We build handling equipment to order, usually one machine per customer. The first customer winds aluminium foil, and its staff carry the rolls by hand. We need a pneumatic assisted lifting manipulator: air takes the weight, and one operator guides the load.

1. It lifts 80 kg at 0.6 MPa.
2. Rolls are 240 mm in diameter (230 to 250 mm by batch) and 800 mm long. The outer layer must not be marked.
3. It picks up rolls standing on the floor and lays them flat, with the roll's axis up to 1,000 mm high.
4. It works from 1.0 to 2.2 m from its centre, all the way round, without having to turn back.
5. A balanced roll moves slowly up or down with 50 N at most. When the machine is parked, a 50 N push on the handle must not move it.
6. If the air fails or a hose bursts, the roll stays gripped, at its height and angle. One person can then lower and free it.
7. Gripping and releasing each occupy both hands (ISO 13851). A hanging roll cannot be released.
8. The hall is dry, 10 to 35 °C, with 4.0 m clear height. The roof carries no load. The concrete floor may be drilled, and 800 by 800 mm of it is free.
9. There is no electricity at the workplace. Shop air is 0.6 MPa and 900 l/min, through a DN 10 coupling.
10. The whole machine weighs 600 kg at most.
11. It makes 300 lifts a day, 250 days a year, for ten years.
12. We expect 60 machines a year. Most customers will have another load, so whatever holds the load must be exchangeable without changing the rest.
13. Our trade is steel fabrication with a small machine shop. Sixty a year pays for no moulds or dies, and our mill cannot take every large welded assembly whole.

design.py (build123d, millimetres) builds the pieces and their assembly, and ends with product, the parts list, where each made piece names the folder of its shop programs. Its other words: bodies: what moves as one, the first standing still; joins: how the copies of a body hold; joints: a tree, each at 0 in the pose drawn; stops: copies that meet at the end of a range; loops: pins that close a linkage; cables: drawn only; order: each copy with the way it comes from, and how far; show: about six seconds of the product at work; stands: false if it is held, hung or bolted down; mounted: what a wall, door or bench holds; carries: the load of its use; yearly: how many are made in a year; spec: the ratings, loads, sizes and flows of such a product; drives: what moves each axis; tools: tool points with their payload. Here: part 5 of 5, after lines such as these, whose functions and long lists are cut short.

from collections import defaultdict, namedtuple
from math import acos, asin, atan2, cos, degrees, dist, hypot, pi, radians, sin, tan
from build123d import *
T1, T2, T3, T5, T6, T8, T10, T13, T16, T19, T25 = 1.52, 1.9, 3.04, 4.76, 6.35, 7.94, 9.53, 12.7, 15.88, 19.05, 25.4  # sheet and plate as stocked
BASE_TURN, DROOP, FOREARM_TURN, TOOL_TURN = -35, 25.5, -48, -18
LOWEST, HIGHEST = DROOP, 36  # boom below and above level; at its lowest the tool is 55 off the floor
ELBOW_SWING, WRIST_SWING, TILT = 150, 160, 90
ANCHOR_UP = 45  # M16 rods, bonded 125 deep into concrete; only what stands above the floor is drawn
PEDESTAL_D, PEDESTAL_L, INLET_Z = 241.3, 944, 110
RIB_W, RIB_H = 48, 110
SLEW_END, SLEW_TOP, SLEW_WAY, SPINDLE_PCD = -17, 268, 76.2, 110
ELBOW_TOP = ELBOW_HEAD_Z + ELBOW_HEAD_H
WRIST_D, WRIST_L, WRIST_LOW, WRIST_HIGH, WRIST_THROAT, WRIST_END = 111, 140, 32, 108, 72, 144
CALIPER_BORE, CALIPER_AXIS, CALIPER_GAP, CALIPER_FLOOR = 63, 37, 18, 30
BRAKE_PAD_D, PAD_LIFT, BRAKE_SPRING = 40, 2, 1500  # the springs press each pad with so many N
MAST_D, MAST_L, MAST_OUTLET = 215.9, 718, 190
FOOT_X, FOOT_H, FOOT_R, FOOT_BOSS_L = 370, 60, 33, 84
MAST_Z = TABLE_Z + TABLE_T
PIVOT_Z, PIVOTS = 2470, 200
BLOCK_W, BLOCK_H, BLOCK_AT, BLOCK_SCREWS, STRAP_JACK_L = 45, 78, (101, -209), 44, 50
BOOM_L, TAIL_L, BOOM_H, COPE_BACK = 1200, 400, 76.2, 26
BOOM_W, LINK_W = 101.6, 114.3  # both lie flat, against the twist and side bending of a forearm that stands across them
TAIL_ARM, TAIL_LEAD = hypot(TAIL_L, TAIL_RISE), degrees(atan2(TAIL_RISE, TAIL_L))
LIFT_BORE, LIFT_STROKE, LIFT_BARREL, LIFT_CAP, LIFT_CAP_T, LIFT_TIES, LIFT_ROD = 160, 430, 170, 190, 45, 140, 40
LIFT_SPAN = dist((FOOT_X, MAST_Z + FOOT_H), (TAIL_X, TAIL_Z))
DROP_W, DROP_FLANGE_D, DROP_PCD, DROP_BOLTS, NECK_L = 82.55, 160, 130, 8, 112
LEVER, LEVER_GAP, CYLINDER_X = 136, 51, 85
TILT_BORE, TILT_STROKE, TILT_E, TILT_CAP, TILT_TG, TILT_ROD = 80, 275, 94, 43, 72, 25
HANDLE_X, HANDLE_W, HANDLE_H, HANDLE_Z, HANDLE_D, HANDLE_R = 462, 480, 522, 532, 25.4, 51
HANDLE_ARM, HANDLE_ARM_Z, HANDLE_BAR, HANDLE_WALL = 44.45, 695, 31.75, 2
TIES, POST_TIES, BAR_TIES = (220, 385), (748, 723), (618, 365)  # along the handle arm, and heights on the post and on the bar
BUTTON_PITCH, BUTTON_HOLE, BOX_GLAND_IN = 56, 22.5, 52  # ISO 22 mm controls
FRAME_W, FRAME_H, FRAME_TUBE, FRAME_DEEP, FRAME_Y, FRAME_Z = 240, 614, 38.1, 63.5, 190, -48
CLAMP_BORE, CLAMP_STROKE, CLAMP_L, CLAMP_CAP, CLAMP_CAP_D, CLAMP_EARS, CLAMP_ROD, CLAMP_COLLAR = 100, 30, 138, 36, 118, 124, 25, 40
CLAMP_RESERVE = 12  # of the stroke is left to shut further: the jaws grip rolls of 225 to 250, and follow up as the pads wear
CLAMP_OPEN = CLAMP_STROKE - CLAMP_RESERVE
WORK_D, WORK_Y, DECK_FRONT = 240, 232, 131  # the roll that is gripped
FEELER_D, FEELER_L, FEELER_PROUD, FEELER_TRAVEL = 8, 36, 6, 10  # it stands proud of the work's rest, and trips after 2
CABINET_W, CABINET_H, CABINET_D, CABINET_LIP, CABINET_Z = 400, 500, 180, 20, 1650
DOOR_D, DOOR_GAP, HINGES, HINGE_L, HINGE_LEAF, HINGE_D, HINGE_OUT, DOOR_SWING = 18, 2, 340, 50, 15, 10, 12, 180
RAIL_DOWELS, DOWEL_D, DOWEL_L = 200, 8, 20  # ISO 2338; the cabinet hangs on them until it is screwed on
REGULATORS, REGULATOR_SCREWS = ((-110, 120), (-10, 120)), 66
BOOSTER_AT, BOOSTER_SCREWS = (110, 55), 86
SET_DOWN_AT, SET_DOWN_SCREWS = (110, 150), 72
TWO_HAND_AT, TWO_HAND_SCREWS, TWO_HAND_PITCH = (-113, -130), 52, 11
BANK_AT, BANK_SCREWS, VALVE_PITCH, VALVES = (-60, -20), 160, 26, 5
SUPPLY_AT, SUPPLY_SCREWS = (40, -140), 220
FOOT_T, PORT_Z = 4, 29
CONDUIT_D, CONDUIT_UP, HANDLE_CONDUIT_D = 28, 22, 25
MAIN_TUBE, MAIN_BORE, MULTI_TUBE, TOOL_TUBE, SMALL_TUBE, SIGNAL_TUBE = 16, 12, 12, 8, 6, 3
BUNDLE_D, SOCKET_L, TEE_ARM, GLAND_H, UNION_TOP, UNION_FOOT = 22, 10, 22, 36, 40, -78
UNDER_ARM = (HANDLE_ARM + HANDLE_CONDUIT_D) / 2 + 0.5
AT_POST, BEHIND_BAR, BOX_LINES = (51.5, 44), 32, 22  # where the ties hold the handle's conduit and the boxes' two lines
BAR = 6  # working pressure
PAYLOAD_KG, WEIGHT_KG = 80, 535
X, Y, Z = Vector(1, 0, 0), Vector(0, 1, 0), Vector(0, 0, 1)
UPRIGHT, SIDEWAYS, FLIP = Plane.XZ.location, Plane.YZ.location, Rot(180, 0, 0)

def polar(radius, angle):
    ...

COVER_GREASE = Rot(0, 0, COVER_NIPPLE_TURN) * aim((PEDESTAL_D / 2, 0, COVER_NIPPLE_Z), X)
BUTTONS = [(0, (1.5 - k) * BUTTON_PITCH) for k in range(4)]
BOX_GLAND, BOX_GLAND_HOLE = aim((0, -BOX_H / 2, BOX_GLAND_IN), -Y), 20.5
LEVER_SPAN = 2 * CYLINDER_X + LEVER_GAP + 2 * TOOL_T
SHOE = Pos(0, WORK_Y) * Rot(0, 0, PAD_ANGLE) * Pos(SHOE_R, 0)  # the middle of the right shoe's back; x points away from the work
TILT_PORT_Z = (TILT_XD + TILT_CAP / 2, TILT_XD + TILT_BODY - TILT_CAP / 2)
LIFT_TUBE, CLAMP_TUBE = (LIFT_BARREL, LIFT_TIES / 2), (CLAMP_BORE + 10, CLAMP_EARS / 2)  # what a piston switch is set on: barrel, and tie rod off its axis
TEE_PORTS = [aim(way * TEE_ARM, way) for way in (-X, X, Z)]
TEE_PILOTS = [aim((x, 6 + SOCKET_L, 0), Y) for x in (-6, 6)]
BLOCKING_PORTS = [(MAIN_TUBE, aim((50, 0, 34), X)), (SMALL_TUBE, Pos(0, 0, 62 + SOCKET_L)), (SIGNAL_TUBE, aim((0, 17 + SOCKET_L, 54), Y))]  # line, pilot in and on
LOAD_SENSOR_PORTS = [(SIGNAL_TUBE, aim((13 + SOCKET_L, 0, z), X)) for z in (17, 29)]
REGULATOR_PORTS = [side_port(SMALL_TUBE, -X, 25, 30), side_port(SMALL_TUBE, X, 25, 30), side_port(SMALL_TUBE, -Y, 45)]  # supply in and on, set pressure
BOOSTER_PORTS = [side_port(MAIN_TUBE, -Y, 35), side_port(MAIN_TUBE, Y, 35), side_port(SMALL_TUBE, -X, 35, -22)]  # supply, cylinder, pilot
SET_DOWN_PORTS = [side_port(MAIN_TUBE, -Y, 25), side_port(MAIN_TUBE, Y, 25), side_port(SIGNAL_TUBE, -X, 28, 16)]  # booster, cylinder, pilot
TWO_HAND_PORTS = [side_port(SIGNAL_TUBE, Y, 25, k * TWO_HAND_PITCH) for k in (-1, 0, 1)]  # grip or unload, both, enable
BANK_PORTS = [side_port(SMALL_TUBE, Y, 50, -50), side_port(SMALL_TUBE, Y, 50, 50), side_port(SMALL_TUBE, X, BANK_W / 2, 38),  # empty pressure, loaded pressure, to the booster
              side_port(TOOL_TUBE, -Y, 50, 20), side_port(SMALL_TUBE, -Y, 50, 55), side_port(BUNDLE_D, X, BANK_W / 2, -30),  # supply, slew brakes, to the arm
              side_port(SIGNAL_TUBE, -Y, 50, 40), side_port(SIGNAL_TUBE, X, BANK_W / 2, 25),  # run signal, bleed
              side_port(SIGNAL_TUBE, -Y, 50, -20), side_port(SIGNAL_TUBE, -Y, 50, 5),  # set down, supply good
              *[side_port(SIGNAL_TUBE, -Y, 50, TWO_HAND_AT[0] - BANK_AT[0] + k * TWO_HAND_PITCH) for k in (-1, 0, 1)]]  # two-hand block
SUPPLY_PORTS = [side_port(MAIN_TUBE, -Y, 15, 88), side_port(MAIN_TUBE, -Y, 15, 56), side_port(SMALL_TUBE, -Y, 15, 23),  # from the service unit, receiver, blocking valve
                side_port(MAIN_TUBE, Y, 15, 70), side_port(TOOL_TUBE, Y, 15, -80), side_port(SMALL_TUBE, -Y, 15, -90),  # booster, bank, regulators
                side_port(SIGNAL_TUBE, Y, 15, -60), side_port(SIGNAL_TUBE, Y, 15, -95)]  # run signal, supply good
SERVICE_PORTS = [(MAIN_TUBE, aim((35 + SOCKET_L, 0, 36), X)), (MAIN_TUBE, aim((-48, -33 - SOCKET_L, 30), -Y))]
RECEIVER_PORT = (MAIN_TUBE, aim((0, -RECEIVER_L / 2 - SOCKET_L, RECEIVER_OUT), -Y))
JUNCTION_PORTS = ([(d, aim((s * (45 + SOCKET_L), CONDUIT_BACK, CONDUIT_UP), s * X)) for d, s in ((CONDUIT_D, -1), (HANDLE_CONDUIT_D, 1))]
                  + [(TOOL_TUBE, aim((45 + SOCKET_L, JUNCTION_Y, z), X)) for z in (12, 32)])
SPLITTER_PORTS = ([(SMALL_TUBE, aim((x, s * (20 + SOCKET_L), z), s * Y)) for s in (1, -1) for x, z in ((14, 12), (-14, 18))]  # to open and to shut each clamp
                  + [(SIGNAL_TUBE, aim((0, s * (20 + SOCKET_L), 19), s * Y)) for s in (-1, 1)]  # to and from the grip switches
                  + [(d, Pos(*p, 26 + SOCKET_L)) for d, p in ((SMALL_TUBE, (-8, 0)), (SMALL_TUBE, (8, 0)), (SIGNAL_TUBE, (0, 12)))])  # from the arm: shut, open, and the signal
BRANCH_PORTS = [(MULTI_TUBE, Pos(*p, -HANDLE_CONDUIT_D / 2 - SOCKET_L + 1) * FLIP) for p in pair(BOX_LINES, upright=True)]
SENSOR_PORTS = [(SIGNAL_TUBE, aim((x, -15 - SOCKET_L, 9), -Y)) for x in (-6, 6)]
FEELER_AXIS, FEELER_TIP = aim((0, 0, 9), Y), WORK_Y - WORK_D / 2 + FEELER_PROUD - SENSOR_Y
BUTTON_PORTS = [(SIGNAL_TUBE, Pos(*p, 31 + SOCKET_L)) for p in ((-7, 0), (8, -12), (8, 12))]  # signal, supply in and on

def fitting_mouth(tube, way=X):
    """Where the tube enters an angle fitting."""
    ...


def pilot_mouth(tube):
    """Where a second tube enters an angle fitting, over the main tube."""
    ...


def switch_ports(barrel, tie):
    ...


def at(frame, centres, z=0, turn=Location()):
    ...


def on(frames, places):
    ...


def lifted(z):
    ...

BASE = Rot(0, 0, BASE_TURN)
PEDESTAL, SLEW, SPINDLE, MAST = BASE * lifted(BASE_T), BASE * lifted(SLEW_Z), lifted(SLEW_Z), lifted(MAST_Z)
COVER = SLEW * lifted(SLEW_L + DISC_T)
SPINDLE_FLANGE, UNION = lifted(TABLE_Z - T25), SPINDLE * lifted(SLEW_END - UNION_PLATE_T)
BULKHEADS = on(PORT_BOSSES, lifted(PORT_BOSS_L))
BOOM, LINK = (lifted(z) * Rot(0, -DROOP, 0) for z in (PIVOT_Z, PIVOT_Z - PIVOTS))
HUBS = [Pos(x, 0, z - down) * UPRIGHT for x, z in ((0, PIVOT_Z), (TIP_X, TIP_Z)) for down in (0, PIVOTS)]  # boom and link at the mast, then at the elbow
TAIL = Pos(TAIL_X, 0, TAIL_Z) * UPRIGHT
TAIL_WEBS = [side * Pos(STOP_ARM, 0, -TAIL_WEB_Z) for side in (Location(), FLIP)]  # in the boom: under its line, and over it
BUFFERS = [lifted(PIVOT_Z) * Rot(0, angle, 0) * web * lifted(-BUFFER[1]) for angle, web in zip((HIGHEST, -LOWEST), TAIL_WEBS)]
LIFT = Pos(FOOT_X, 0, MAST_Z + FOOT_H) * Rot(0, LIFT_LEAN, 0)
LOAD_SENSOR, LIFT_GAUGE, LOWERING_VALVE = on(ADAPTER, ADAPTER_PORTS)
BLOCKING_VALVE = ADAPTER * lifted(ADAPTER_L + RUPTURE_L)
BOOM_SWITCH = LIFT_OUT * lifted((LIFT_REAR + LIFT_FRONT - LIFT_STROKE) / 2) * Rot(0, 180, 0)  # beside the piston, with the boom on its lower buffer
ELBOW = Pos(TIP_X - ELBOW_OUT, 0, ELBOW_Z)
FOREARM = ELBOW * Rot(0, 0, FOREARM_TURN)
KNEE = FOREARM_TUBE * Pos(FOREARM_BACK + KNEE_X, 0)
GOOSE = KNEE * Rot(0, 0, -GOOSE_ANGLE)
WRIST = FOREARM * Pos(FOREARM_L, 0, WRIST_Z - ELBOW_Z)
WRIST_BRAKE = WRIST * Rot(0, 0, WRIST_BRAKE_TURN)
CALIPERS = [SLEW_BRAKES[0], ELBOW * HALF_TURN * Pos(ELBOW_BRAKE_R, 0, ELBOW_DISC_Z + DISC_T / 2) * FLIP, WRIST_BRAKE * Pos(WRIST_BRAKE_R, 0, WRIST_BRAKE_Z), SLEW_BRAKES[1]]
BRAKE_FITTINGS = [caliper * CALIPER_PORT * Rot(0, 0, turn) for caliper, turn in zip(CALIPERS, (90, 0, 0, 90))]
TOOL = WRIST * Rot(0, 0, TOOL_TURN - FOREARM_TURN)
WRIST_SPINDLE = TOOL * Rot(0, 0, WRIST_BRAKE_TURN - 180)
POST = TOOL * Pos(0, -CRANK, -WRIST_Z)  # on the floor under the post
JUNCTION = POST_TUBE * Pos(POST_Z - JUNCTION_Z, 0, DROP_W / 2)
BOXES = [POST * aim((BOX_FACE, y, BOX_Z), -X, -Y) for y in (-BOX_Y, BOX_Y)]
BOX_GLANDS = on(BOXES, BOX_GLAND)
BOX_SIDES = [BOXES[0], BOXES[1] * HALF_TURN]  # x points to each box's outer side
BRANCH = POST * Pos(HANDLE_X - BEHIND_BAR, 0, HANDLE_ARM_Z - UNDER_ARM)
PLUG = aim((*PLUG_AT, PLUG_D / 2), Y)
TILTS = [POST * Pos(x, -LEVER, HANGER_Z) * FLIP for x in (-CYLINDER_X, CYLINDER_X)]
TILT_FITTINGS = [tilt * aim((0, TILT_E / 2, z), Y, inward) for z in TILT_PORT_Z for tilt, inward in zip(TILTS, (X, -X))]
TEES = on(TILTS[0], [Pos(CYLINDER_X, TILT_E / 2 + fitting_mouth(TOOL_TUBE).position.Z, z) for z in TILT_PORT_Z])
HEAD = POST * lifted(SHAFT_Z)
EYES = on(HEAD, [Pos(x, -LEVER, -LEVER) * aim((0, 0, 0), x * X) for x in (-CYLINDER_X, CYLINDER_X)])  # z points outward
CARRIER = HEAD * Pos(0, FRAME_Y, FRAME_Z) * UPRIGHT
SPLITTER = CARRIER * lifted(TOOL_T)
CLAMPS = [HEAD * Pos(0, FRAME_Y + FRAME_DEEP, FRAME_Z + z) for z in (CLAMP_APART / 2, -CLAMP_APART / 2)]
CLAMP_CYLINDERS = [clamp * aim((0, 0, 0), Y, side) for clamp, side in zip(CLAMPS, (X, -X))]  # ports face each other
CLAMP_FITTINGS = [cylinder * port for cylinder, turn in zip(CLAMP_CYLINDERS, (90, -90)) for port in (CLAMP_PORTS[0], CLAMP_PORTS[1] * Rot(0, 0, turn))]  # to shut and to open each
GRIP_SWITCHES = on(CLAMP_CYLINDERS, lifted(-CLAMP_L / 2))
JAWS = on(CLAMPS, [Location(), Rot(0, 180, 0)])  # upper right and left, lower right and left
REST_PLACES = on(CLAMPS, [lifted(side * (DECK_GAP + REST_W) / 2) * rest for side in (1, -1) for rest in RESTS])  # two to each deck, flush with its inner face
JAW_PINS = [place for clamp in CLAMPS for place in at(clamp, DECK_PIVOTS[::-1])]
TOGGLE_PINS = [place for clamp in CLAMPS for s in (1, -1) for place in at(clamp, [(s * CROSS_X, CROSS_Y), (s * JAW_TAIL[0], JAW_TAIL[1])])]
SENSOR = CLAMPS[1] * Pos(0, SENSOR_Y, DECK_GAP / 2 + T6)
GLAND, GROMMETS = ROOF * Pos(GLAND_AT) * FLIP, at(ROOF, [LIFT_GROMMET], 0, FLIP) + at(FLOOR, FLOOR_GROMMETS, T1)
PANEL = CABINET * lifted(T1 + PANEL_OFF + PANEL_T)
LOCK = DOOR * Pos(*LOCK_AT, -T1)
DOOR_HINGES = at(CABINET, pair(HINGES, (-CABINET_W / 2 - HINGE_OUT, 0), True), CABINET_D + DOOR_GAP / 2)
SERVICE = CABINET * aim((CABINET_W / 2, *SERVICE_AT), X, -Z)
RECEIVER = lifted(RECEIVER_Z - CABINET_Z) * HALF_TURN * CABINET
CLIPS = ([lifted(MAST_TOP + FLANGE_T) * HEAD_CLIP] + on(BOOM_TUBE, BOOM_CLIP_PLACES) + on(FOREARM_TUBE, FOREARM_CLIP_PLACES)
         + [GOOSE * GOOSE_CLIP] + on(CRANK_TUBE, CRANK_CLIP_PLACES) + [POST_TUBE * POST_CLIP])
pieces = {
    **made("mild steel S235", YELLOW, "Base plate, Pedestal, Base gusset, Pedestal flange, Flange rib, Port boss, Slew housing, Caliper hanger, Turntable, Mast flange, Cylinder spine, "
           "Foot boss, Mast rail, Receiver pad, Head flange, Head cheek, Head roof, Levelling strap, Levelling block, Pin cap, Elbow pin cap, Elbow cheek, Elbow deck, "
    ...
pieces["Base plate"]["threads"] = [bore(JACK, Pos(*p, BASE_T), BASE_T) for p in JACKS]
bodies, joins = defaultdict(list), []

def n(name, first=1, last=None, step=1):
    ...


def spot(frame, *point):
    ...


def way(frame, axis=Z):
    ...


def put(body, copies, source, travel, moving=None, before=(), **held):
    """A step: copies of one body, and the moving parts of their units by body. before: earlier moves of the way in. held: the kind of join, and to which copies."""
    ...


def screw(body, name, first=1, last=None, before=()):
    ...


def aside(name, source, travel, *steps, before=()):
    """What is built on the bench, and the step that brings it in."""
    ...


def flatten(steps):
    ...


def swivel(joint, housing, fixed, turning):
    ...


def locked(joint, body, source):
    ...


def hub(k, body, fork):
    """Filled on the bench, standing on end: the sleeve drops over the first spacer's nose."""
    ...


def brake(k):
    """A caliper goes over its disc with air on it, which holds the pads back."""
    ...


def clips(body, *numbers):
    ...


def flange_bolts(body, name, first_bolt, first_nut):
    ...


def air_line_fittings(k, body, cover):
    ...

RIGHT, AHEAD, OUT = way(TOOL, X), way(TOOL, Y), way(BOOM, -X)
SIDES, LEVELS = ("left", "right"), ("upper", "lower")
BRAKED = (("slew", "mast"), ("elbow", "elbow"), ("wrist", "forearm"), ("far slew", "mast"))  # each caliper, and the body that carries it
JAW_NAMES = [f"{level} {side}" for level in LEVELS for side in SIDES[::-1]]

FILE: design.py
def clamp(k):
    level, rod = LEVELS[k - 1], f"{LEVELS[k - 1]} clamp rod"
    linkage = [put(rod, n("Crosshead", k), Z, 30)]
    for j in (2 * k - 1, 2 * k):
        jaw, toggle, inward = f"{JAW_NAMES[j - 1]} jaw", f"{JAW_NAMES[j - 1]} toggle", way(JAWS[j - 1] * SHOE, -X)
        linkage += [put(toggle, n("Toggle link", 2 * j), way(JAWS[j - 1], -Z), 10),
                    aside(jaw, way(JAWS[j - 1], X), 60,
                          put(jaw, n("Jaw", j), Z, 30), put(jaw, n("Jaw shoe", j), inward, 20, weld=f"Jaw-{j}"),
                          put(jaw, n("Jaw pad", j), inward, 20, glue=f"Jaw shoe-{j}"), put(jaw, n("Jaw bush", j), Z, 25, press=f"Jaw-{j}")),
                    put(toggle, n("Toggle link", 2 * j - 1), way(JAWS[j - 1]), 10),
                    put(toggle, n("Toggle pin", 2 * j - 1, 2 * j), Z, 45), put(toggle, n("Toggle circlip", 2 * j - 1, 2 * j), -Z, 8)]
    return [put("head", n("Clamp cylinder", k), -AHEAD, 130, {rod: n("Clamp rod", k)}), screw("head", "Clamp screw", 4 * k - 3, 4 * k),
            put("head", n("Clamp check valve", k), way(CLAMP_CYLINDERS[k - 1], Y), 12), put("head", n("Grip switch", k), way(CLAMP_CYLINDERS[k - 1], Y), 45, clamp=f"Clamp cylinder-{k}"),
            aside(f"{level} linkage", AHEAD, 140, linkage), screw(rod, "Crosshead screw", k, k),
            put("head", n("Small spacer", 4 * k + 1, 4 * k + 4), AHEAD, 50),
            put("head", n("Jaw pin", 2 * k - 1, 2 * k), Z, 70), put("head", n("Circlip", 2 * k + 1, 2 * k + 2), -Z, 8)]


def tilt_cylinder(k):
    barrel, rod, out = f"{SIDES[k - 1]} tilt barrel", f"{SIDES[k - 1]} tilt rod", way(EYES[k - 1])
    return [aside(f"{SIDES[k - 1]} tilt cylinder", -AHEAD, 120,
                  put(barrel, n("Tilt cylinder", k), Z, 30, {rod: n("Tilt rod", k)}),
                  put(barrel, n("Tilt clevis", k), Z, 20), screw(barrel, "Clevis screw", 4 * k - 3, 4 * k),
                  put(barrel, n("Tilt fitting", k, k + 2, 2), -AHEAD, 15),
                  put(rod, n("Tilt rod nut", k), -Z, 45), put(rod, n("Tilt eye", k), -Z, 40, {"head": n("Tilt eye ball", k)})),
            put(barrel, n("Hanger pin", k), out, 105), put(barrel, n("Hanger circlip", k), -out, 8),
            put("head", n("Small spacer", 2 * k - 1, 2 * k), -Z, 50), put("head", n("Eye pin", k), out, 80), put("head", n("Circlip", k), -out, 8)]


def button_box(k):
    buttons = [(n("Green button", 1, 2) + n("Red button") + n("Green button", 3)), n("Red button", 2) + n("Stop button") + n("Red button", 3, 4)][k - 1]
    bezels, valves = ([n(f"Button {part}", 1, 4), n(f"Button {part}", 5) + n(f"Stop {part}") + n(f"Button {part}", 6, 7)][k - 1] for part in ("bezel", "valve"))
    return [[put("drop arm", [bezel, button], RIGHT, 20) for bezel, button in zip(bezels, buttons)],
            put("drop arm", valves, -RIGHT, 80),
            put("drop arm", n("Box gland", k), -Z, 15), put("drop arm", n("Box gland nut", k), Z, 10),
            put("drop arm", n("Button box cover", k), -RIGHT, 80), put("drop arm", n("Box screw", 2 * k - 1, 2 * k), way(BOX_SIDES[k - 1], X), 15)]


# Welds are MAG fillets, TIG on the cabinet and the button boxes; each weldment is machined and painted before anything is fitted to it
# Cheeks, tail plates, levers, lugs and decks are welded in jigs, threaded on dummy pins that keep their finished holes in line
# Shims are chosen and taper roller bearings set as they go in; levelling straps, balance pressures, load sensor and piston switches are set last
order = flatten([
    put("base", n("Base plate"), Z, 30),
    put("base", n("Pedestal"), Z, 30, weld="Base plate-1"),
    put("base", n("Base gusset", 1, 4), Z, PEDESTAL_L, weld="Base plate-1, Pedestal-1"),
    put("base", n("Flange rib", 1, 4), Z, RIB_H + 10, weld="Pedestal-1, Pedestal flange-1"),
    put("base", n("Pedestal flange"), Z, 30, weld="Pedestal-1"),
    put("base", n("Port boss"), way(BASE, Y), 20, weld="Pedestal-1"),
    put("base", n("Levelling nut", 1, 4), Z, 30), put("base", n("Levelling screw", 1, 4), Z, 45),
    put("base", n("Anchor", 1, 8), Z, ANCHOR_UP), put("base", n("Anchor washer", 1, 8), Z, 30), put("base", n("Anchor nut", 1, 8), Z, 30),

    aside("slewing unit", Z, 120,
          put("base", n("Slew housing"), Z, 30), swivel("Slew", "Slew housing-1", "base", "mast"),
          put("base", n("Grease nipple"), way(BASE, Y), 10),
          put("mast", n("Slew spindle"), Z, SLEW_TOP - SLEW_END), locked("Slew", "mast", -Z),
          aside("slew cap", -Z, 40, put("base", n("Slew cap"), Z, 30, press="Slew housing-1"), put("base", n("Slew lower seal"), -Z, 20, press="Slew cap-1")),
          put("base", n("Housing flange"), -Z, 40), screw("base", "Housing screw"),
          put("base", n("Slew disc"), Z, 90),
          aside("slew cover", Z, 100, put("base", n("Slew cover"), Z, 30), put("base", n("Slew seal"), Z, 20, press="Slew cover-1"), put("base", n("Grease nipple", 4), way(COVER * COVER_GREASE), 10)),
          screw("base", "Cover screw"),
          put("mast", n("Spindle flange"), Z, 30), screw("mast", "Spindle screw"),
          put("mast", n("Union plate"), -Z, 25), screw("mast", "Union screw"), put("mast", n("Union stem"), -Z, UNION_TOP + 5, {"base": n("Union case")})),
    flange_bolts("base", "Flange bolt", 1, 1), air_line_fittings(1, "base", "Pedestal hatch"),

    aside("mast", Z, 40,
          put("mast", n("Turntable"), Z, 30), put("mast", n("Mast"), Z, 30, weld="Turntable-1"),
          put("mast", n("Cylinder spine"), X, 400, weld="Turntable-1, Mast-1"),
          put("mast", n("Flange rib", 5, 8), Z, MAST_L, weld="Turntable-1, Mast-1"),
          put("mast", n("Flange rib", 9, 12), Z, RIB_H + 10, weld="Mast-1, Mast flange-1"),
          put("mast", n("Mast flange"), Z, 30, weld="Mast-1"),
          put("mast", n("Mast rail", 1, 2), -Y, 80, weld="Mast-1"), put("mast", n("Receiver pad", 1, 2), Y, 80, weld="Mast-1"),
          put("mast", n("Caliper hanger", 1, 2), -Z, 20, weld="Turntable-1"), put("mast", n("Port boss", 2), X, 20, weld="Mast-1"),
          put("mast", n("Foot boss"), -Y, FOOT_BOSS_L, weld="Cylinder spine-1"),
          [put("mast", n("Foot bush", k), source, 30, press="Foot boss-1") for k, source in ((1, -Y), (2, Y))],
          put("mast", n("Cabinet dowel", 1, 2), -Y, DOWEL_L, press="Mast rail-2")),
    flange_bolts("mast", "Turntable bolt", 1, 9), air_line_fittings(2, "mast", "Mast hatch"), brake(1), screw("mast", "Hanger screw", 1, 2), brake(4), screw("mast", "Hanger screw", 3, 4),

    aside("mast head", Z, 30,
          put("mast", n("Head flange"), Z, 30), put("mast", n("Head cheek", 1, 2), Z, 30, weld="Head flange-1"),
          put("mast", n("Head roof"), Z, 30, weld="Head cheek-1, Head cheek-2"),
          put("mast", n("Stop plate", 1, 2), X, 130, weld="Head cheek-1, Head cheek-2"),
          [put("mast", n("Buffer plate", k) + n("Buffer", k), way(BUFFERS[k - 1]), 20) for k in (1, 2)]),
    flange_bolts("mast", "Flange bolt", 9, 17),
    aside("link", OUT, 200,
          put("link", n("Link tube"), Z, 30), put("link", n("Pivot hub", 2, 4, 2), -Y, 100, weld="Link tube-1"), hub(2, "link", "mast"), hub(4, "link", "elbow")),
    aside("boom", OUT, 620,
          put("boom", n("Boom tube"), Z, 30), put("boom", n("Pivot hub", 1, 3, 2), -Y, 110, weld="Boom tube-1"),
          put("boom", n("Tail plate"), -Y, 40, weld="Boom tube-1, Pivot hub-1"), put("boom", n("Tail plate", 2), Y, 40, weld="Boom tube-1, Pivot hub-1"),
          [put("boom", n("Tail web", k), way(BOOM * TAIL_WEBS[k - 1], -Z), 40, weld="Tail plate-1, Tail plate-2") for k in (1, 2)], hub(1, "boom", "mast"), hub(3, "boom", "elbow")),
    put("mast", n("Levelling strap"), -Y, 20), put("mast", n("Levelling strap", 2), Y, 20), put("mast", n("Head pin", 1, 2), -Y, 210),
    [[put("mast", n("Pin cap", k, k + 2, 2), source, 20), screw("mast", "Pin screw", k, k), screw("mast", "Pin screw", k + 2),
      put("mast", n("Strap washer", 4 * k - 3, 4 * k), source, 10), screw("mast", "Strap screw", 4 * k - 3, 4 * k),
      put("mast", n("Levelling block", 2 * k - 1, 2 * k), source, 20), screw("mast", "Block screw", 4 * k - 3, 4 * k)] for k, source in ((1, -Y), (2, Y))],
    put("mast", n("Strap jack", 1, 4, 3), -X, STRAP_JACK_L), put("mast", n("Strap jack", 2, 3), X, STRAP_JACK_L),

    aside("lift cylinder", X, 160,
          put("lift barrel", n("Lift rear cap") + n("Lift barrel") + n("Lift front cap") + n("Lift tie rod", 1, 4), Z, 30, {"lift rod": n("Lift rod")}),
          aside("port adapter", Y, 20, put("lift barrel", n("Port adapter"), Z, 30),
                [put("lift barrel", n(name), way(place), 15) for name, place in (("Load sensor", LOAD_SENSOR), ("Lift gauge", LIFT_GAUGE), ("Lowering valve", LOWERING_VALVE))]),
          put("lift barrel", n("Speed valve") + n("Rupture valve"), Y, 20), put("lift barrel", n("Silencer") + n("Blocking valve"), Y, 20),
          put("lift barrel", n("Boom switch"), Y, 45, clamp="Lift tie rod-2"),
          put("lift rod", n("Lift rod nut"), way(LIFT), 80), put("lift rod", n("Lift eye"), way(LIFT), 60, {"boom": n("Lift eye ball")})),
    put("lift barrel", n("Foot pin"), -Y, 185), put("lift barrel", n("Foot circlip"), Y, 8),
    put("boom", n("Tail spacer", 1, 2), Z, 80), put("boom", n("Shim", 9, 10), Z, 80), put("boom", n("Tail pin"), -Y, 110),
    [[put("boom", n("Black pin cap", k), source, 20), screw("boom", "Pin screw", 8 + k)] for k, source in ((1, -Y), (2, Y))],

    aside("elbow", -X, 140,
          put("elbow", n("Elbow housing"), Z, 30), put("elbow", n("Elbow floor"), -Z, 30, weld="Elbow housing-1"),
          put("elbow", n("Elbow nose"), Z, 170, weld="Elbow floor-1, Elbow deck-1"), put("elbow", n("Elbow deck"), Z, 50, weld="Elbow housing-1"),
          [put("elbow", n("Elbow cheek", k), source, 20, weld="Elbow deck-1, Elbow floor-1, Elbow nose-1") for k, source in ((1, -Y), (2, Y))],
          put("elbow", n("Brake rib"), -Z, 120, weld="Elbow deck-1, Elbow nose-1"), put("elbow", n("Elbow stop"), Z, 40, weld="Elbow deck-1"),
          put("elbow", n("Elbow cushion"), Z, 30, glue="Elbow stop-1"),
          put("elbow", n("Grease nipple", 2), X, 10), swivel("Elbow", "Elbow housing-1", "elbow", "forearm"), put("elbow", n("Elbow seal"), Z, 20, press="Elbow housing-1"),
          aside("elbow spindle", Z, ELBOW_TOP,
                put("forearm", n("Elbow disc"), Z, 30), put("forearm", n("Elbow spindle"), Z, ELBOW_TOP), put("forearm", n("Disc screw", 1, 4), -Z, 20),
                put("forearm", n("Elbow dog"), -Z, 35), screw("forearm", "Elbow dog screw")),
          locked("Elbow", "forearm", -Z), put("elbow", n("Elbow cap"), -Z, 30), screw("elbow", "Grease cap screw"),
          brake(2), screw("elbow", "Caliper screw", 1, 2)),
    put("elbow", n("Elbow pin", 1, 2), -Y, 185),
    [[put("elbow", n("Elbow pin cap", k, k + 2, 2), source, 20), [[screw("elbow", "Pin screw", 4 + j), screw("elbow", "Pin cap screw", 2 * j - 1, 2 * j)] for j in (k, k + 2)]] for k, source in ((1, -Y), (2, Y))],

    aside("forearm", Z, 20,
          put("forearm", n("Forearm flange"), Z, 30), put("forearm", n("Forearm tube"), Z, 30, weld="Forearm flange-1"),
          put("forearm", n("Forearm end"), way(FOREARM, -X), 40, weld="Forearm tube-1"),
          put("forearm", n("Gooseneck"), way(FOREARM, X), 80, weld="Forearm tube-1"), put("forearm", n("Gooseneck stub"), -Z, 80, weld="Gooseneck-1"),
          put("forearm", n("Gooseneck flange"), -Z, 30, weld="Gooseneck stub-1"),
          [put("forearm", n("Knee plate", k), way(KNEE, source), 20, weld="Forearm tube-1, Gooseneck-1") for k, source in ((1, Z), (2, -Z))],
          put("forearm", n("Gooseneck rib", 1, 4), Z, 150, weld="Forearm flange-1, Forearm tube-1"),
          put("forearm", n("Gooseneck rib", 5, 6), Z, 150, weld="Gooseneck flange-1, Gooseneck stub-1, Gooseneck-1")),
    screw("forearm", "Forearm screw"),
    aside("wrist", -Z, 20,
          put("forearm", n("Wrist housing"), Z, 30),
          put("forearm", n("Wrist bracket"), way(WRIST_BRAKE, X), 40, weld="Wrist housing-1"),
          put("forearm", n("Brake rib", 2) + n("Wrist stop"), way(WRIST_BRAKE, X), 120, weld="Wrist housing-1, Wrist bracket-1"),
          put("forearm", n("Wrist cushion"), -Z, 20, glue="Wrist stop-1"),
          put("forearm", n("Grease nipple", 3), way(WRIST, Y), 10), swivel("Wrist", "Wrist housing-1", "forearm", "drop arm"), put("forearm", n("Wrist seal"), -Z, 20, press="Wrist housing-1"),
          aside("wrist spindle", -Z, WRIST_END + 10, put("drop arm", n("Wrist spindle"), Z, 30), put("drop arm", n("Wrist dog"), way(WRIST_SPINDLE, X), 30), screw("drop arm", "Wrist dog screw")),
          locked("Wrist", "drop arm", Z)),
    screw("forearm", "Wrist bolt"), [put("forearm", n(name, k), -Z, 22) for k in range(1, 5) for name in ("Nut washer", "Stiff nut")], put("drop arm", n("Wrist disc"), -Z, 20),

    aside("tool", -Z, 15,
          # The post with its boss, and the neck with its flange, are machined before the crank joins them, which makes them too big for the mill
          put("drop arm", n("Post"), Z, 30), put("drop arm", n("Post end"), -Z, 20, weld="Post-1"), put("drop arm", n("Tilt boss"), RIGHT, 100, weld="Post-1"),
          put("drop arm", n("Drop crank"), Z, 60, weld="Post-1"),
          aside("neck", Z, 60,
                put("drop arm", n("Drop flange"), Z, 30), put("drop arm", n("Drop neck"), -Z, 30, weld="Drop flange-1, Drop crank-1"),
                put("drop arm", n("Drop rib", 1, 4), -Z, 130, weld="Drop flange-1, Drop neck-1")),
          put("drop arm", n("Shelf"), -AHEAD, 50, weld="Post-1"), put("drop arm", n("Shelf gusset", 1, 2), AHEAD, 80, weld="Shelf-1, Post-1"),
          put("drop arm", n("Shelf rib", 1, 2), -AHEAD, 150, weld="Shelf-1, Post-1"), put("drop arm", n("Cylinder lug", 1, 4), -AHEAD, 100, weld="Shelf-1"),
          put("drop arm", n("Handle arm"), RIGHT, 30, weld="Post-1"), put("drop arm", n("Handle bar"), RIGHT, 30, weld="Handle arm-1"),
          [[put("drop arm", n("Handle bar end", k), upward, 20, weld="Handle bar-1"), put("drop arm", n("Handle bow", k), outward, 30, weld="Handle bar-1"),
            put("drop arm", n("Box strap", 2 * k - 1, 2 * k), RIGHT, 40, weld="Handle bar-1"),
            put("drop arm", n("Button box", k), RIGHT, 80, weld=f"Box strap-{2 * k - 1}, Box strap-{2 * k}")] for k, upward, outward in ((1, Z, -AHEAD), (2, -Z, AHEAD))],
          button_box(1), button_box(2),
          put("drop arm", n("Tilt bush"), RIGHT, 30, press="Tilt boss-1"), put("drop arm", n("Tilt bush", 2), -RIGHT, 30, press="Tilt boss-1"),
          put("drop arm", n("Junction box"), RIGHT, 20), screw("drop arm", "Junction screw"),
          aside("tilting head", AHEAD, 240,
                put("head", n("Frame upright", 1, 2), Z, 30),
                [put("head", n("Frame rail", k), source, 60, weld="Frame upright-1, Frame upright-2") for k, source in ((1, Z), (2, -Z))],
                [put("head", n("Crush sleeve", 4 * k - 3, 4 * k), AHEAD, 70, weld=f"Frame upright-{k}") for k in (1, 2)],
                put("head", n("Clamp plate", 1, 2), AHEAD, 20, weld="Frame upright-1, Frame upright-2"),
                [put("head", n("Clamp deck", 2 * k - 1, 2 * k), AHEAD, 20, weld=f"Clamp plate-{k}") for k in (1, 2)],
                [put("head", n("Rest plate", k), way(place, -X), 20, weld=f"Clamp deck-{(k + 1) // 2}") for k, place in enumerate(REST_PLACES, 1)],
                [put("head", n("Rest pad", k), way(place, -X), 20, glue=f"Rest plate-{k}") for k, place in enumerate(REST_PLACES, 1)],
                put("head", n("Rivet nut"), Z, 15, crimp="Frame rail-1"),
                put("head", n("Bumper plate") + n("Bumper"), Z, 22), clamp(1), clamp(2),
                put("head", n("Sensing valve"), Z, 20, {"feeler": n("Sensing plunger")}), screw("head", "Sensor screw"),
                aside("levers", -AHEAD, 150, put("head", n("Lever carrier"), Z, 30), put("head", n("Tilt lever", 1, 4), -AHEAD, 30, weld="Lever carrier-1"),
                      put("head", n("Splitter"), -AHEAD, 20), screw("head", "Splitter screw")),
                screw("head", "Carrier bolt"), put("head", n("Nut washer", 5, 12), AHEAD, 25), put("head", n("Stiff nut", 5, 12), AHEAD, 25),
                [put("head", n("Clamp fitting", k), way(cylinder, Y), 12, before=[-AHEAD * 280]) for k, cylinder in enumerate(CLAMP_CYLINDERS, 1)]),
          put("head", n("Tilt shaft"), -RIGHT, LEVER_SPAN + 10),
          [[put("head", n("Black pin cap", k), source, 20), screw("head", "Pin screw", 8 + k)] for k, source in ((3, RIGHT), (4, -RIGHT))],
          tilt_cylinder(1), tilt_cylinder(2), put("left tilt barrel", n("Tee", 1, 2), -AHEAD, 30)),
    [screw("drop arm", "Drop arm screw", k, k + 1) for k in range(1, DROP_BOLTS, 2)], brake(3), screw("forearm", "Caliper screw", 3, 4),

    put("mast", n("Receiver"), Y, 30), screw("mast", "Receiver screw"), put("mast", n("Relief valve"), Z, 15),
    aside("cabinet", -Y, 30,
          put("mast", n("Cabinet wrap"), Z, 30), put("mast", n("Cabinet roof"), Z, 20, weld="Cabinet wrap-1"), put("mast", n("Cabinet floor"), -Z, 20, weld="Cabinet wrap-1"),
          put("mast", n("Hinge pin leaf", 1, 2), -X, 20, weld="Cabinet wrap-1"),
          put("mast", n("Roof gland"), Z, 15), put("mast", n("Roof gland nut"), -Z, 15, before=[-X * 40, -Y * CABINET_D]), put("mast", n("Grommet"), Z, 10), [put("mast", n("Grommet", k), -Z, 10) for k in (2, 3, 4)],
          put("mast", n("Service unit") + n("Service knob") + n("Service bowl") + n("Service gauge"), X, 20), screw("mast", "Service screw", before=[-X * 40, -Y * CABINET_D])),
    put("mast", n("Panel spacer", 1, 4), -Y, CABINET_D),
    aside("valve panel", -Y, CABINET_D,
          put("mast", n("Valve panel"), Z, 30), put("mast", n("Balance regulator", 1, 2) + n("Booster") + n("Set-down valve") + n("Valve bank") + n("Supply block") + n("Two-hand block"), -Y, 20),
          screw("mast", "Valve screw", before=[-Y * 100])),
    screw("mast", "Cabinet screw"),
    aside("door", Z, HINGE_L / 2,
          put("door", n("Cabinet door"), Z, 30), put("door", n("Hinge door leaf", 1, 2), -X, 20, weld="Cabinet door-1"),
          put("door", n("Lock barrel"), Y, 30, {"latch": n("Lock cam")}), put("door", n("Lock plate"), -Y, 10), before=[-X * 6.5, -Y * 60]),
    clips("mast", 1), clips("boom", 2, 3), clips("forearm", 4, 5, 6, 7), clips("drop arm", 8, 9, 10),
    put("drop arm", n("Branch"), -Z, 40), put("base", n("Coupler plug"), Z, 30),
    [{"put": put("drop arm", n(tie, 1, 2), Z, 0, tie=tube)["put"], "in_place": "tied"} for tie, tube in (("Cable tie", "Handle arm-1"), ("Post tie", "Post-1"), ("Bar tie", "Handle bar-1"))],
])


# ================================================================ joints
def joint(name, kind, fixed, moves, place, axis, travel=None, **more):
    return {"name": name, "type": kind, "on": fixed, "moves": moves, "at": place.position, "axis": axis, **({"range": list(travel)} if travel else {}), **more}


def loop(a, b, place, axis):
    return {"between": [a, b], "at": place.position, "axis": axis}


def stop(name, value, *between):
    return {"joint": name, "at": value, "between": list(between)}


def lift_stroke(angle):
    """How far the rod runs out when the boom goes to this angle over level."""
    return dist((FOOT_X, MAST_Z + FOOT_H - PIVOT_Z), polar(TAIL_ARM, TAIL_LEAD - angle)) - LIFT_SPAN


LIFT_RANGE = (DROOP - LOWEST, DROOP + HIGHEST)
ELBOW_RANGE = (-180 - ELBOW_SWING - FOREARM_TURN, -180 + ELBOW_SWING - FOREARM_TURN)
WRIST_RANGE = (FOREARM_TURN - TOOL_TURN - WRIST_SWING, FOREARM_TURN - TOOL_TURN + WRIST_SWING)
BRAKES = [(f"{name} pad {side}", body, caliper, 2 * k + side, k + 1) for k, ((name, body), caliper) in enumerate(zip(BRAKED, CALIPERS)) for side in (1, 2)]
CLEAR_OF_FLOOR = {"lift": 20}

joints = [
    joint("slew", "hinge", "base", "mast", SPINDLE, Z),
    joint("lift", "hinge", "mast", "boom", HUBS[0], Y, LIFT_RANGE),
    joint("link", "hinge", "mast", "link", HUBS[1], Y),
    joint("level", "hinge", "boom", "elbow", HUBS[2], Y),
    joint("elbow", "hinge", "elbow", "forearm", ELBOW, Z, ELBOW_RANGE),
    joint("wrist", "hinge", "forearm", "drop arm", WRIST, Z, WRIST_RANGE),
    joint("tilt", "hinge", "drop arm", "head", HEAD, -RIGHT, (0, TILT), after=CLEAR_OF_FLOOR),
    joint("lift barrel", "hinge", "mast", "lift barrel", LIFT, Y),
    joint("lift rod", "slide", "lift barrel", "lift rod", LIFT, way(LIFT), (lift_stroke(HIGHEST), lift_stroke(-LOWEST))),
    *[joint(f"{side} tilt barrel", "hinge", "drop arm", f"{side} tilt barrel", tilt, RIGHT) for side, tilt in zip(SIDES, TILTS)],
    *[joint(f"{side} tilt rod", "slide", f"{side} tilt barrel", f"{side} tilt rod", tilt, -Z, (-2 * LEVER, 0), after=CLEAR_OF_FLOOR) for side, tilt in zip(SIDES, TILTS)],
    *[joint(f"{level} clamp", "slide", "head", f"{level} clamp rod", place, AHEAD, (-CLAMP_RESERVE, CLAMP_OPEN)) for level, place in zip(LEVELS, CLAMPS)],
    *[joint(f"{name} toggle", "hinge", f"{name.split()[0]} clamp rod", f"{name} toggle", pin, Z) for name, pin in zip(JAW_NAMES, TOGGLE_PINS[::2])],
    *[joint(f"{name} jaw", "hinge", "head", f"{name} jaw", pin, Z) for name, pin in zip(JAW_NAMES, JAW_PINS)],
    *[joint(name, "slide", body, name, caliper * Pos(CALIPER_AXIS, 0, 0), way(caliper, Z * (-1) ** piston), (0, PAD_LIFT)) for name, body, caliper, piston, _ in BRAKES],
    joint("feeler", "slide", "head", "feeler", SENSOR * FEELER_AXIS, -AHEAD, (0, FEELER_TRAVEL), holds_by="load"),
    joint("door", "hinge", "mast", "door", DOOR_HINGES[0], -Z, (0, DOOR_SWING), after={"latch": 90}, holds_by="hand"),
    joint("latch", "hinge", "door", "latch", LOCK, Y, (0, 90), holds_by=["Lock cam-1", "Lock barrel-1"]),
]
loops = [loop("link", "elbow", HUBS[3], Y), loop("lift rod", "boom", TAIL, Y),
         *[loop(f"{side} tilt rod", "head", eye, RIGHT) for side, eye in zip(SIDES, EYES)],
         *[loop(f"{name} toggle", f"{name} jaw", pin, Z) for name, pin in zip(JAW_NAMES, TOGGLE_PINS[1::2])]]
stops = [stop("lift", LIFT_RANGE[0], "Tail web-2", "Buffer-2"), stop("lift", LIFT_RANGE[1], "Tail web-1", "Buffer-1"),
         *[stop("elbow", end, "Elbow dog-1", "Elbow cushion-1") for end in ELBOW_RANGE], *[stop("wrist", end, "Wrist dog-1", "Wrist cushion-1") for end in WRIST_RANGE]]


def thrust(bore, rod=0, bar=BAR):
    return round(pi / 4 * (bore**2 - rod**2) * bar / 10)


# Rated at 6 bar and the shortest lever, peak at 7 bar and the longest; slew, elbow and wrist are turned by hand
# Lift, tilt and clamps have no friction brake: a valve in each loaded port locks their air in
drives = [
    {"joint": "lift", "by": ["Lift barrel-1", "Lift rod-1"], "rated": round(thrust(LIFT_BORE, LIFT_ROD) * 0.32), "peak": round(thrust(LIFT_BORE, LIFT_ROD, 7) * TAIL_L / 1000), "speed": 20},
    {"joint": "tilt", "by": ["Tilt cylinder-1", "Tilt rod-1"], "rated": round(2 * thrust(TILT_BORE, TILT_ROD) * LEVER / 1000), "peak": round(2 * thrust(TILT_BORE, 0, 7) * hypot(LEVER, LEVER) / 1000), "speed": 30},
    *[{"joint": f"{level} clamp", "by": [f"Clamp cylinder-{k}", f"Clamp rod-{k}"], "rated": thrust(CLAMP_BORE, CLAMP_ROD), "peak": thrust(CLAMP_BORE, 0, 7), "speed": 50} for k, level in enumerate(LEVELS, 1)],
    *[{"joint": name, "by": [f"Caliper-{k}", f"Brake piston-{piston}"], "rated": BRAKE_SPRING, "peak": BRAKE_SPRING, "speed": 10} for name, _, _, piston, k in BRAKES],
]


# ================================================================ hoses, tubes and conduits
def leaves(body, mouth, deep=6):
    return [[body, spot(mouth, 0, 0, -deep), way(mouth)]]


def enters(body, mouth, deep=6):
    return [[body, spot(mouth, 0, 0, -deep), -way(mouth)]]


def passes(body, frame, axis, *points):
    return [[body, spot(frame, *point), way(frame, axis)] for point in points]


def via(body, frame, *points):
    return [[body, spot(frame, *point)] for point in points]


def clipped(body, axis, *numbers):
    return [point for k in numbers for point in passes(body, CLIPS[k - 1], axis, (0, 0, CONDUIT_UP))]


def grommet(k, outward, aside=0, ahead=0):
    depths = (-12, 12) if outward else (12, -12)
    return passes("mast", GROMMETS[k - 1], Z if outward else -Z, *[(aside, ahead, z) for z in depths])


def hose(d, finish, *stretches):
    return {"d": d, "finish": finish, "through": sum(stretches, [])}


def link(d, finish, body, start, end, *stretches):
    return hose(d, finish, leaves(body, start), *stretches, enters(body, end))


def tilt_pilot(k):
    """From the tee of one line to a check valve in the other, which it opens."""
    end, side = 1 - k // 2, k % 2
    (start, finish), out = TILT_PORT_Z[::1 - 2 * end], 2 * side - 1
    bow = [(CYLINDER_X + out * x, TILT_E / 2 + y + 4 * end, start + share * (finish - start)) for x, y, share in ((9, 48, 0.07), (20, 42, 0.5), (34, 30, 0.93))]
    return hose(SIGNAL_TUBE, PALE, leaves("left tilt barrel", TEES[end] * TEE_PILOTS[side]), via("left tilt barrel", TILTS[0], *bow), enters(f"{SIDES[side]} tilt barrel", TILT_PILOTS[k]))


WORLD, DARK, PALE, RED, BLUE = Location(), "black plastic", "#c9ccd0 plastic", "#e8786a plastic", "#3f7fd0 plastic"
SUPPLY, BANK, BOOSTER, SET_DOWN, TWO_HAND = ([PANEL * Pos(centre) * mouth for _, mouth in ports] for centre, ports in (
    (SUPPLY_AT, SUPPLY_PORTS), (BANK_AT, BANK_PORTS), (BOOSTER_AT, BOOSTER_PORTS), (SET_DOWN_AT, SET_DOWN_PORTS), (TWO_HAND_AT, TWO_HAND_PORTS)))
EMPTY, LOADED = ([PANEL * Pos(centre) * mouth for _, mouth in REGULATOR_PORTS] for centre in REGULATORS)
SERVICE_IN, SERVICE_OUT = (SERVICE * mouth for _, mouth in SERVICE_PORTS)
LIFT_IN, LIFT_PILOT, PILOT_ON = (BLOCKING_VALVE * mouth for _, mouth in BLOCKING_PORTS)
LOAD_MOUTHS, FEELER_MOUTHS, BOOM_MOUTHS, UPPER_GRIP, LOWER_GRIP = ([frame * mouth for _, mouth in ports] for frame, ports in (
    (LOAD_SENSOR, LOAD_SENSOR_PORTS), (SENSOR, SENSOR_PORTS), (BOOM_SWITCH, switch_ports(*LIFT_TUBE)), *[(switch, switch_ports(*CLAMP_TUBE)) for switch in GRIP_SWITCHES]))
JUNCTIONS, SPLITS, BRANCHES = ([frame * mouth for _, mouth in ports] for frame, ports in ((JUNCTION, JUNCTION_PORTS), (SPLITTER, SPLITTER_PORTS), (BRANCH, BRANCH_PORTS)))
BRAKE_MOUTHS, CLAMP_MOUTHS, TILT_MOUTHS = on(BRAKE_FITTINGS, fitting_mouth(SMALL_TUBE)), on(CLAMP_FITTINGS, fitting_mouth(SMALL_TUBE)), on(TILT_FITTINGS, fitting_mouth(TOOL_TUBE))
CLAMP_PILOTS, TILT_PILOTS = on(CLAMP_FITTINGS, pilot_mouth(SMALL_TUBE)), on(TILT_FITTINGS, pilot_mouth(TOOL_TUBE))
BUTTON_MOUTHS = [[[valve * mouth for _, mouth in BUTTON_PORTS] for valve in at(box, BUTTONS, T2)] for box in BOXES]
UNDER = HANDLE_ARM_Z - UNDER_ARM

# The one supply is shop air, 6 bar and 900 l/min; there is nothing electric. It passes the rotary union and the service unit to the supply block.
# One check valve there feeds the booster and the 5 l receiver, which a relief valve guards; another feeds bank and brakes, so that a fast lift cannot
# draw them down; a manual vent empties both. The main line is 16 x 12 tube from the coupler to the lift cylinder: lifting at full speed (820 l/min)
# loses 0.45 bar up to the block, and 0.12 bar, which is 75 N at the handle, past the booster. From the block:
#   lift cylinder: "empty" or "loaded" regulator - valve bank - booster - set-down valve - hose - blocking valve - rupture valve - port adapter - rod side
#   blocking valve: 6 mm pilot from the supply block; it shuts when the run signal fails
#   rupture valve, and speed valve in the cap end: each shuts at 0.5 m/s of the tool, so a burst hose cannot drop the arm, nor a lost load throw it up freely
#   tilt cylinders: 5/3 valve - conduit - junction box - 8 mm tubes - tees - a check valve in each port, which only the other line's pressure opens
#   clamp cylinders: valve bank - conduit - handle conduit - 6 mm loops - splitter - a check valve in each shutting port, which only the opening line opens
#   brakes: valve bank - red 6 mm tubes; springs set them, and air frees them. One tube goes by a tee to both slew calipers; one goes up the conduit
#     to the banjo on the elbow's caliper, and from there back into the conduit and on to the wrist's
#   buttons: one 3 mm supply runs from valve to valve, and each sends its own 3 mm signal back to the bank's pilots
#   "gripped": clamps' shut line - lower grip switch - sensing valve - upper grip switch - conduit - 0.5 s delay in the bank. The switches pass only where
#     the pistons stand on a roll of 225 to 250, so jaws that run to the end of their stroke, or stop early on a hand, give no signal
#   "set down": blocking valve's pilot - boom switch - load sensor - bank. The sensor sits on the cylinder, and passes under 0.1 bar over the empty setting;
#     the signal cannot come while the lift is blocked, nor while the boom lies on its lower buffer
# Near box, from the top: grip, load, unload, tilt up. Far box: start and brakes, stop, enable, tilt down. The boxes are 300 apart.
# Grip: the jaws shut only on "set down", and while grip and enable are both held, through the two-hand block. If either is let go before "gripped", they open.
# Load: only on "gripped" the bank changes to the loaded regulator; the throttle in the booster's pilot spreads the rise over 1 s.
# Unload: the set-down valve cuts off the booster and bleeds the cylinder through 2.5 mm only while the bank stands at "loaded" and unload is held or
# "gripped" is lost. A load that hangs keeps the pressure up: it sinks at 0.1 m/s, and floats again when the button is let go. When the work stands on
# something, "set down" changes the bank to "empty"; that shuts the bleed, and the booster holds the arm at the empty pressure, with unload still held or not.
# Release: from "gripped", the jaws open only on "empty" and "set down", while unload and enable are both held, through the same two-hand block. A shuttle valve
# in the bank passes grip or unload to the block, and the one that is held chooses the way; unload that was held alone must be let go first, and pressed anew
# together with enable. If both are pressed together while the load still hangs, and held, the jaws open as soon as it is set down.
# Stop: the first press of start latches the run signal in the bank, and later ones free and set the brakes. The mushroom, a pulled tube or a supply under
# 4.8 bar drops the signal, and only start brings it back. Without it the lift is blocked, both tilt lines are vented so that their check valves shut,
# the brakes set, and grip and "loaded" are kept.
# With the air off: the lowering valve lets the lift down at 0.06 m/s while it is held, and then empties the cylinder, as the gauge beside it shows; the button
# on each check valve empties its side of a tilt or clamp cylinder. After such a release the bank's override puts it back to "empty".
# The arm's conduit holds 15 tubes (2 x 8, 3 x 6, 10 x 3 mm; 62% full), which are not drawn one by one
# Tubes that leave a conduit on the way pass through a sleeved slit, and are drawn from its middle
cables = [
    hose(MAIN_TUBE, PALE, enters("base", PLUG, -12), via("base", lifted(MAIN_TUBE / 2), (700, 1000, 0), (692, 840, 0), (625, 640, 0), (530, 550, 0), (400, 530, 0), (300, 440, 8)),
         via("base", BASE, (0, 320, 80)), passes("base", BULKHEADS[0], -Z, (0, 0, 40), (0, 0, -45)), via("base", PEDESTAL, (0, 15, 178)), passes("base", WORLD, Z, (0, 0, 400)),
         enters("base", UNION * lifted(UNION_FOOT) * FLIP)),
    link(MAIN_TUBE, DARK, "mast", UNION * lifted(UNION_TOP), SERVICE_IN, passes("mast", MAST, Z, (0, 0, 0)), via("mast", MAST, (5, 0, 130)), passes("mast", BULKHEADS[1], Z, (0, 0, -45), (0, 0, 32)),
         via("mast", WORLD, (220, -11, 1514), (232, -55, 1645))),
    link(MAIN_TUBE, DARK, "mast", SERVICE_OUT, SUPPLY[0], via("mast", WORLD, (224, -271, 1450), (220, -267, 1355), (167, -212, 1319)), grommet(2, False)),
    link(MAIN_TUBE, DARK, "mast", SUPPLY[1], RECEIVER * RECEIVER_PORT[1], grommet(3, True), via("mast", WORLD, (127, -123, 1312), (201, -28, 1366), (196, 49, 1389), (136, 161, 1380), (40, 200, 1410))),
    link(MAIN_TUBE, BLUE, "mast", SUPPLY[3], BOOSTER[0]),
    link(TOOL_TUBE, BLUE, "mast", SUPPLY[4], BANK[3]),
    link(SMALL_TUBE, BLUE, "mast", SUPPLY[5], EMPTY[0], via("mast", PANEL, (-80, -200, PORT_Z), (-150, -170, PORT_Z), (-178, -60, PORT_Z), (-178, 110, PORT_Z))),
    link(SMALL_TUBE, BLUE, "mast", EMPTY[1], LOADED[0]),
    link(SIGNAL_TUBE, RED, "mast", BANK[6], SUPPLY[6]),
    link(SIGNAL_TUBE, RED, "mast", SUPPLY[7], BANK[9]),
    *[link(SIGNAL_TUBE, RED, "mast", *ends) for ends in zip(BANK[10:], TWO_HAND)],
    link(SMALL_TUBE, PALE, "mast", EMPTY[2], BANK[0]),
    link(SMALL_TUBE, PALE, "mast", LOADED[2], BANK[1]),
    link(SMALL_TUBE, PALE, "mast", BANK[2], BOOSTER[2]),
    link(MAIN_TUBE, BLUE, "mast", BOOSTER[1], SET_DOWN[0]),
    link(SIGNAL_TUBE, RED, "mast", BANK[7], SET_DOWN[2], via("mast", PANEL, (44, 22, 46), (44, 125, 40))),
    hose(MAIN_TUBE, DARK, leaves("mast", SET_DOWN[1]), grommet(1, True), via("mast", WORLD, (112, -176, 2112), (134, -119, 2149), (164, -54, 2104), (218, 30, 1920), (268, 150, 1825)),
         via("lift barrel", LIFT, (-32, 205, 500)), enters("lift barrel", LIFT_IN)),
    hose(SMALL_TUBE, DARK, leaves("mast", SUPPLY[2]), grommet(4, True, 3.2), via("mast", WORLD, (110, -208, 1330), (225, -120, 1400), (240, 10, 1425), (260, 170, 1570)),
         via("lift barrel", LIFT, (-20, 295, 560)), enters("lift barrel", LIFT_PILOT)),
    link(SIGNAL_TUBE, RED, "lift barrel", PILOT_ON, BOOM_MOUTHS[1], via("lift barrel", LIFT, (-56, 225, 610), (-46, 165, 558))),
    link(SIGNAL_TUBE, RED, "lift barrel", BOOM_MOUTHS[0], LOAD_MOUTHS[0], via("lift barrel", LIFT, (-40, 160, 610))),
    hose(SIGNAL_TUBE, DARK, leaves("lift barrel", LOAD_MOUTHS[1]), via("lift barrel", LIFT, (-64, 180, 610), (-76, 185, 440)),
         via("mast", WORLD, (264, 166, 1570), (245, 10, 1423), (230, -123, 1399), (110, -213, 1326)), grommet(4, False, 0, 6),
         via("mast", PANEL, (52, -210, 48), (10, -180, 66), (-62, -130, 60)), enters("mast", BANK[8])),
    link(SMALL_TUBE, RED, "mast", BANK[4], BRAKE_MOUTHS[0], via("mast", PANEL, (10, -135, 56), (38, -195, 42)), grommet(4, True, -3.2), via("mast", WORLD, (105, -215, 1300), (210, -175, 1195))),
    link(SMALL_TUBE, RED, "mast", BRAKE_FITTINGS[0] * fitting_mouth(SMALL_TUBE, -X), BRAKE_MOUTHS[3]),
    hose(BUNDLE_D, PALE, leaves("mast", BANK[5]), via("mast", PANEL, (105, -35, 62), (160, 50, 92)), passes("mast", GLAND, Z, (0, 0, -60), (0, 0, 8))),

    # Its loops at mast, elbow and wrist are long enough for each joint's whole range
    hose(CONDUIT_D, DARK, passes("mast", GLAND, Z, (0, 0, 10), (0, 0, GLAND_H)), via("mast", WORLD, (135, -222, 2003)), clipped("mast", -X, 1), via("mast", WORLD, (-137, -235, 2031), (-248, -340, 2093)),
         via("boom", WORLD, (-282, -400, 2208), (-278, -340, 2328), (-296, -190, 2403), (-345, -35, 2385)), clipped("boom", X, 2, 3),
         via("boom", BOOM, (-940, 45, 75)), via("elbow", ELBOW, (340, 200, 260), (200, 370, 285), (20, 370, 340), (-70, 220, 376)), via("forearm", FOREARM, (-70, 50, 386)), clipped("forearm", X, 4, 5, 6),
         via("forearm", GOOSE, (-8, 102, 0)), clipped("forearm", X, 7), via("forearm", WRIST, (200, 5, 130)), via("drop arm", TOOL, (270, -205, -15), (250, -225, -120), (165, -165, -182), (88, -115, -232)),
         clipped("drop arm", X, 8, 9, 10), enters("drop arm", JUNCTIONS[0])),
    # The tube that goes on from the elbow's brake lies behind the one that feeds it
    *[hose(SMALL_TUBE, RED, clipped("boom", X, 3), via("boom", BOOM, (-960, BOOM_W / 2 + 22 + shift, 30)),
           via("elbow", ELBOW * Pos(0, shift, 0), (280, 110, 60), (130, 115, -15), (-60, 100, -20), (-212 - shift, 35, 85)), enters("elbow", mouth))
      for shift, mouth in ((0, BRAKE_MOUTHS[1]), (8, BRAKE_FITTINGS[1] * pilot_mouth(SMALL_TUBE)))],
    hose(SMALL_TUBE, RED, clipped("forearm", X, 7), via("forearm", WRIST, (20, 70, 300), (-30, 95, 215), (-100, 30, 150), (-125, -90, 70)), enters("forearm", BRAKE_MOUTHS[2])),

    hose(TOOL_TUBE, PALE, leaves("drop arm", JUNCTIONS[2]), via("drop arm", POST, (55, -56, 760), (55, -62, 660), (28, -105, 615)),
         via("left tilt barrel", POST, (-12, -162, 670), (-22, -195, 800), (-16, -200, 940)), enters("left tilt barrel", TEES[0] * TEE_PORTS[2])),
    hose(TOOL_TUBE, PALE, leaves("drop arm", JUNCTIONS[3]), via("drop arm", POST, (70, -58, 760), (68, -62, 650), (45, -108, 595)),
         via("left tilt barrel", POST, (10, -178, 612)), enters("left tilt barrel", TEES[1] * TEE_PORTS[2])),
    *[hose(TOOL_TUBE, PALE, leaves("left tilt barrel", TEES[k // 2] * TEE_PORTS[k % 2]), enters(f"{SIDES[k % 2]} tilt barrel", mouth)) for k, mouth in enumerate(TILT_MOUTHS)],
    *[tilt_pilot(k) for k in range(4)],
    hose(HANDLE_CONDUIT_D, DARK, leaves("drop arm", JUNCTIONS[1]), passes("drop arm", POST, -Z, *[(*AT_POST, z) for z in POST_TIES]), via("drop arm", POST, (54, 56, 600), (108, 45, 512), (170, 14, 598)),
         passes("drop arm", POST, X, *[(x, 0, UNDER) for x in TIES]), passes("drop arm", BRANCH, X, (-21, 0, 0))),
    *[hose(MULTI_TUBE, DARK, leaves("drop arm", mouth), passes("drop arm", POST, -Z, *[(HANDLE_X - BEHIND_BAR, s * BOX_LINES / 2, z) for z in BAR_TIES]), via("drop arm", POST, (425, 80 * s, 296)),
           passes("drop arm", gland, -Z, (0, 0, GLAND_H + 6), (0, 0, -12)))
      for s, mouth, gland in zip((-1, 1), BRANCHES, BOX_GLANDS)],
    *[hose(SIGNAL_TUBE, BLUE, passes("drop arm", box * BOX_GLAND, -Z, (0, 0, -12)), via("drop arm", box, (4 * k - 19, y - 16, 62)), enters("drop arm", signal))
      for box, valves in zip(BOXES, BUTTON_MOUTHS) for k, ((_, y), (signal, _, _)) in enumerate(zip(BUTTONS, valves))],
    *[hose(SIGNAL_TUBE, PALE, passes("drop arm", box * BOX_GLAND, -Z, (0, 0, -12)), enters("drop arm", valves[-1][1])) for box, valves in zip(BOXES, BUTTON_MOUTHS)],
    *[link(SIGNAL_TUBE, PALE, "drop arm", lower[2], upper[1], via("drop arm", box, (8, y - BUTTON_PITCH / 2, 58)))
      for box, valves in zip(BOXES, BUTTON_MOUTHS) for (_, y), upper, lower in zip(BUTTONS, valves, valves[1:])],
    *[hose(d, finish, passes("drop arm", POST, X, (TIES[0], 0, UNDER)), via("drop arm", POST, (275, 25 + shift, 620), (292, 50 + shift, 520), (250, 55 + shift, 340)),
           via("head", POST, (130, 60 + shift, 192), (20, 60 + shift, 150 - shift), (-38, 60 + shift, 225), (-22, 75 + shift, 325)), enters("head", mouth))
      for (d, _), finish, shift, mouth in zip(SPLITTER_PORTS[6:], (DARK, PALE, BLUE), (9, 0, -7), SPLITS[6:])],
    *[link(SMALL_TUBE, BLUE, "head", SPLITS[2 * k], CLAMP_MOUTHS[2 * k], via("head", CARRIER, (10, 92 * s, 15))) for k, s in enumerate((1, -1))],
    *[link(SMALL_TUBE, BLUE, "head", SPLITS[2 * k + 1], CLAMP_MOUTHS[2 * k + 1], via("head", CARRIER, (-46, 78 * s, 52))) for k, s in enumerate((1, -1))],
    *[link(SIGNAL_TUBE, PALE, "head", CLAMP_PILOTS[2 * k + 1], CLAMP_PILOTS[2 * k], via("head", CARRIER, (-38, 96 * s, 40), (-12, 96 * s, 12))) for k, s in enumerate((1, -1))],
    link(SIGNAL_TUBE, BLUE, "head", SPLITS[4], LOWER_GRIP[0], via("head", CARRIER, (-8, -52, 28), (-30, -72, 24))),
    link(SIGNAL_TUBE, BLUE, "head", LOWER_GRIP[1], FEELER_MOUTHS[0], via("head", CLAMPS[1], (-34, -35, 102), (-26, 4, 92), (-12, 28, 62))),
    link(SIGNAL_TUBE, BLUE, "head", FEELER_MOUTHS[1], UPPER_GRIP[1], via("head", CLAMPS[1], (12, 28, 62), (24, 4, 94), (33, -40, 150))),
    link(SIGNAL_TUBE, BLUE, "head", UPPER_GRIP[0], SPLITS[5], via("head", CARRIER, (30, 72, 36), (8, 55, 38))),
]

product = {
    "name": "Pneumatic assisted lifting manipulator",
    "yearly": 60,
    "pieces": pieces,
    "bodies": dict(bodies),
    "joins": joins,
    "joints": joints,
    "stops": stops,
    "loops": loops,
    "drives": drives,
    "tools": [{"on": "Lever carrier-1", "at": spot(HEAD, 0, FRAME_Y + FRAME_DEEP + WORK_Y, FRAME_Z), "payload_kg": PAYLOAD_KG}],
    "cables": cables,
    "order": order,
    "show": [
        {"move": {"upper clamp": CLAMP_OPEN, "lower clamp": CLAMP_OPEN, "lift": 4, "wrist": -120, "elbow": -40}, "seconds": 1},
        {"move": {"upper clamp": 0, "lower clamp": 0}, "seconds": 0.5},
        {"move": {"lift": 50, "elbow": -150}, "seconds": 1.5},
        {"move": {"slew": 90, "tilt": TILT, "wrist": -30}, "seconds": 1.5},
        {"move": {"lift": 30}, "seconds": 0.7},
        {"move": {"upper clamp": CLAMP_OPEN, "lower clamp": CLAMP_OPEN}, "seconds": 0.4},
        {"move": {"lift": 45, "slew": 30}, "seconds": 0.8},
    ],
    "carries": [{"on": n("Jaw pad", 1, 4), "newtons": round(9.81 * PAYLOAD_KG)}],
    "stands": False,
    "mounted": n("Base plate") + n("Anchor", 1, 8),
    "spec": {"grams": 1000 * WEIGHT_KG,
             "flows": [{"of": "air", "bar": BAR, "in": spot(UNION, 0, 0, UNION_FOOT + SOCKET_L), "out": spot(UNION, 0, 0, UNION_TOP - SOCKET_L), "bore": MAIN_BORE}]},
}
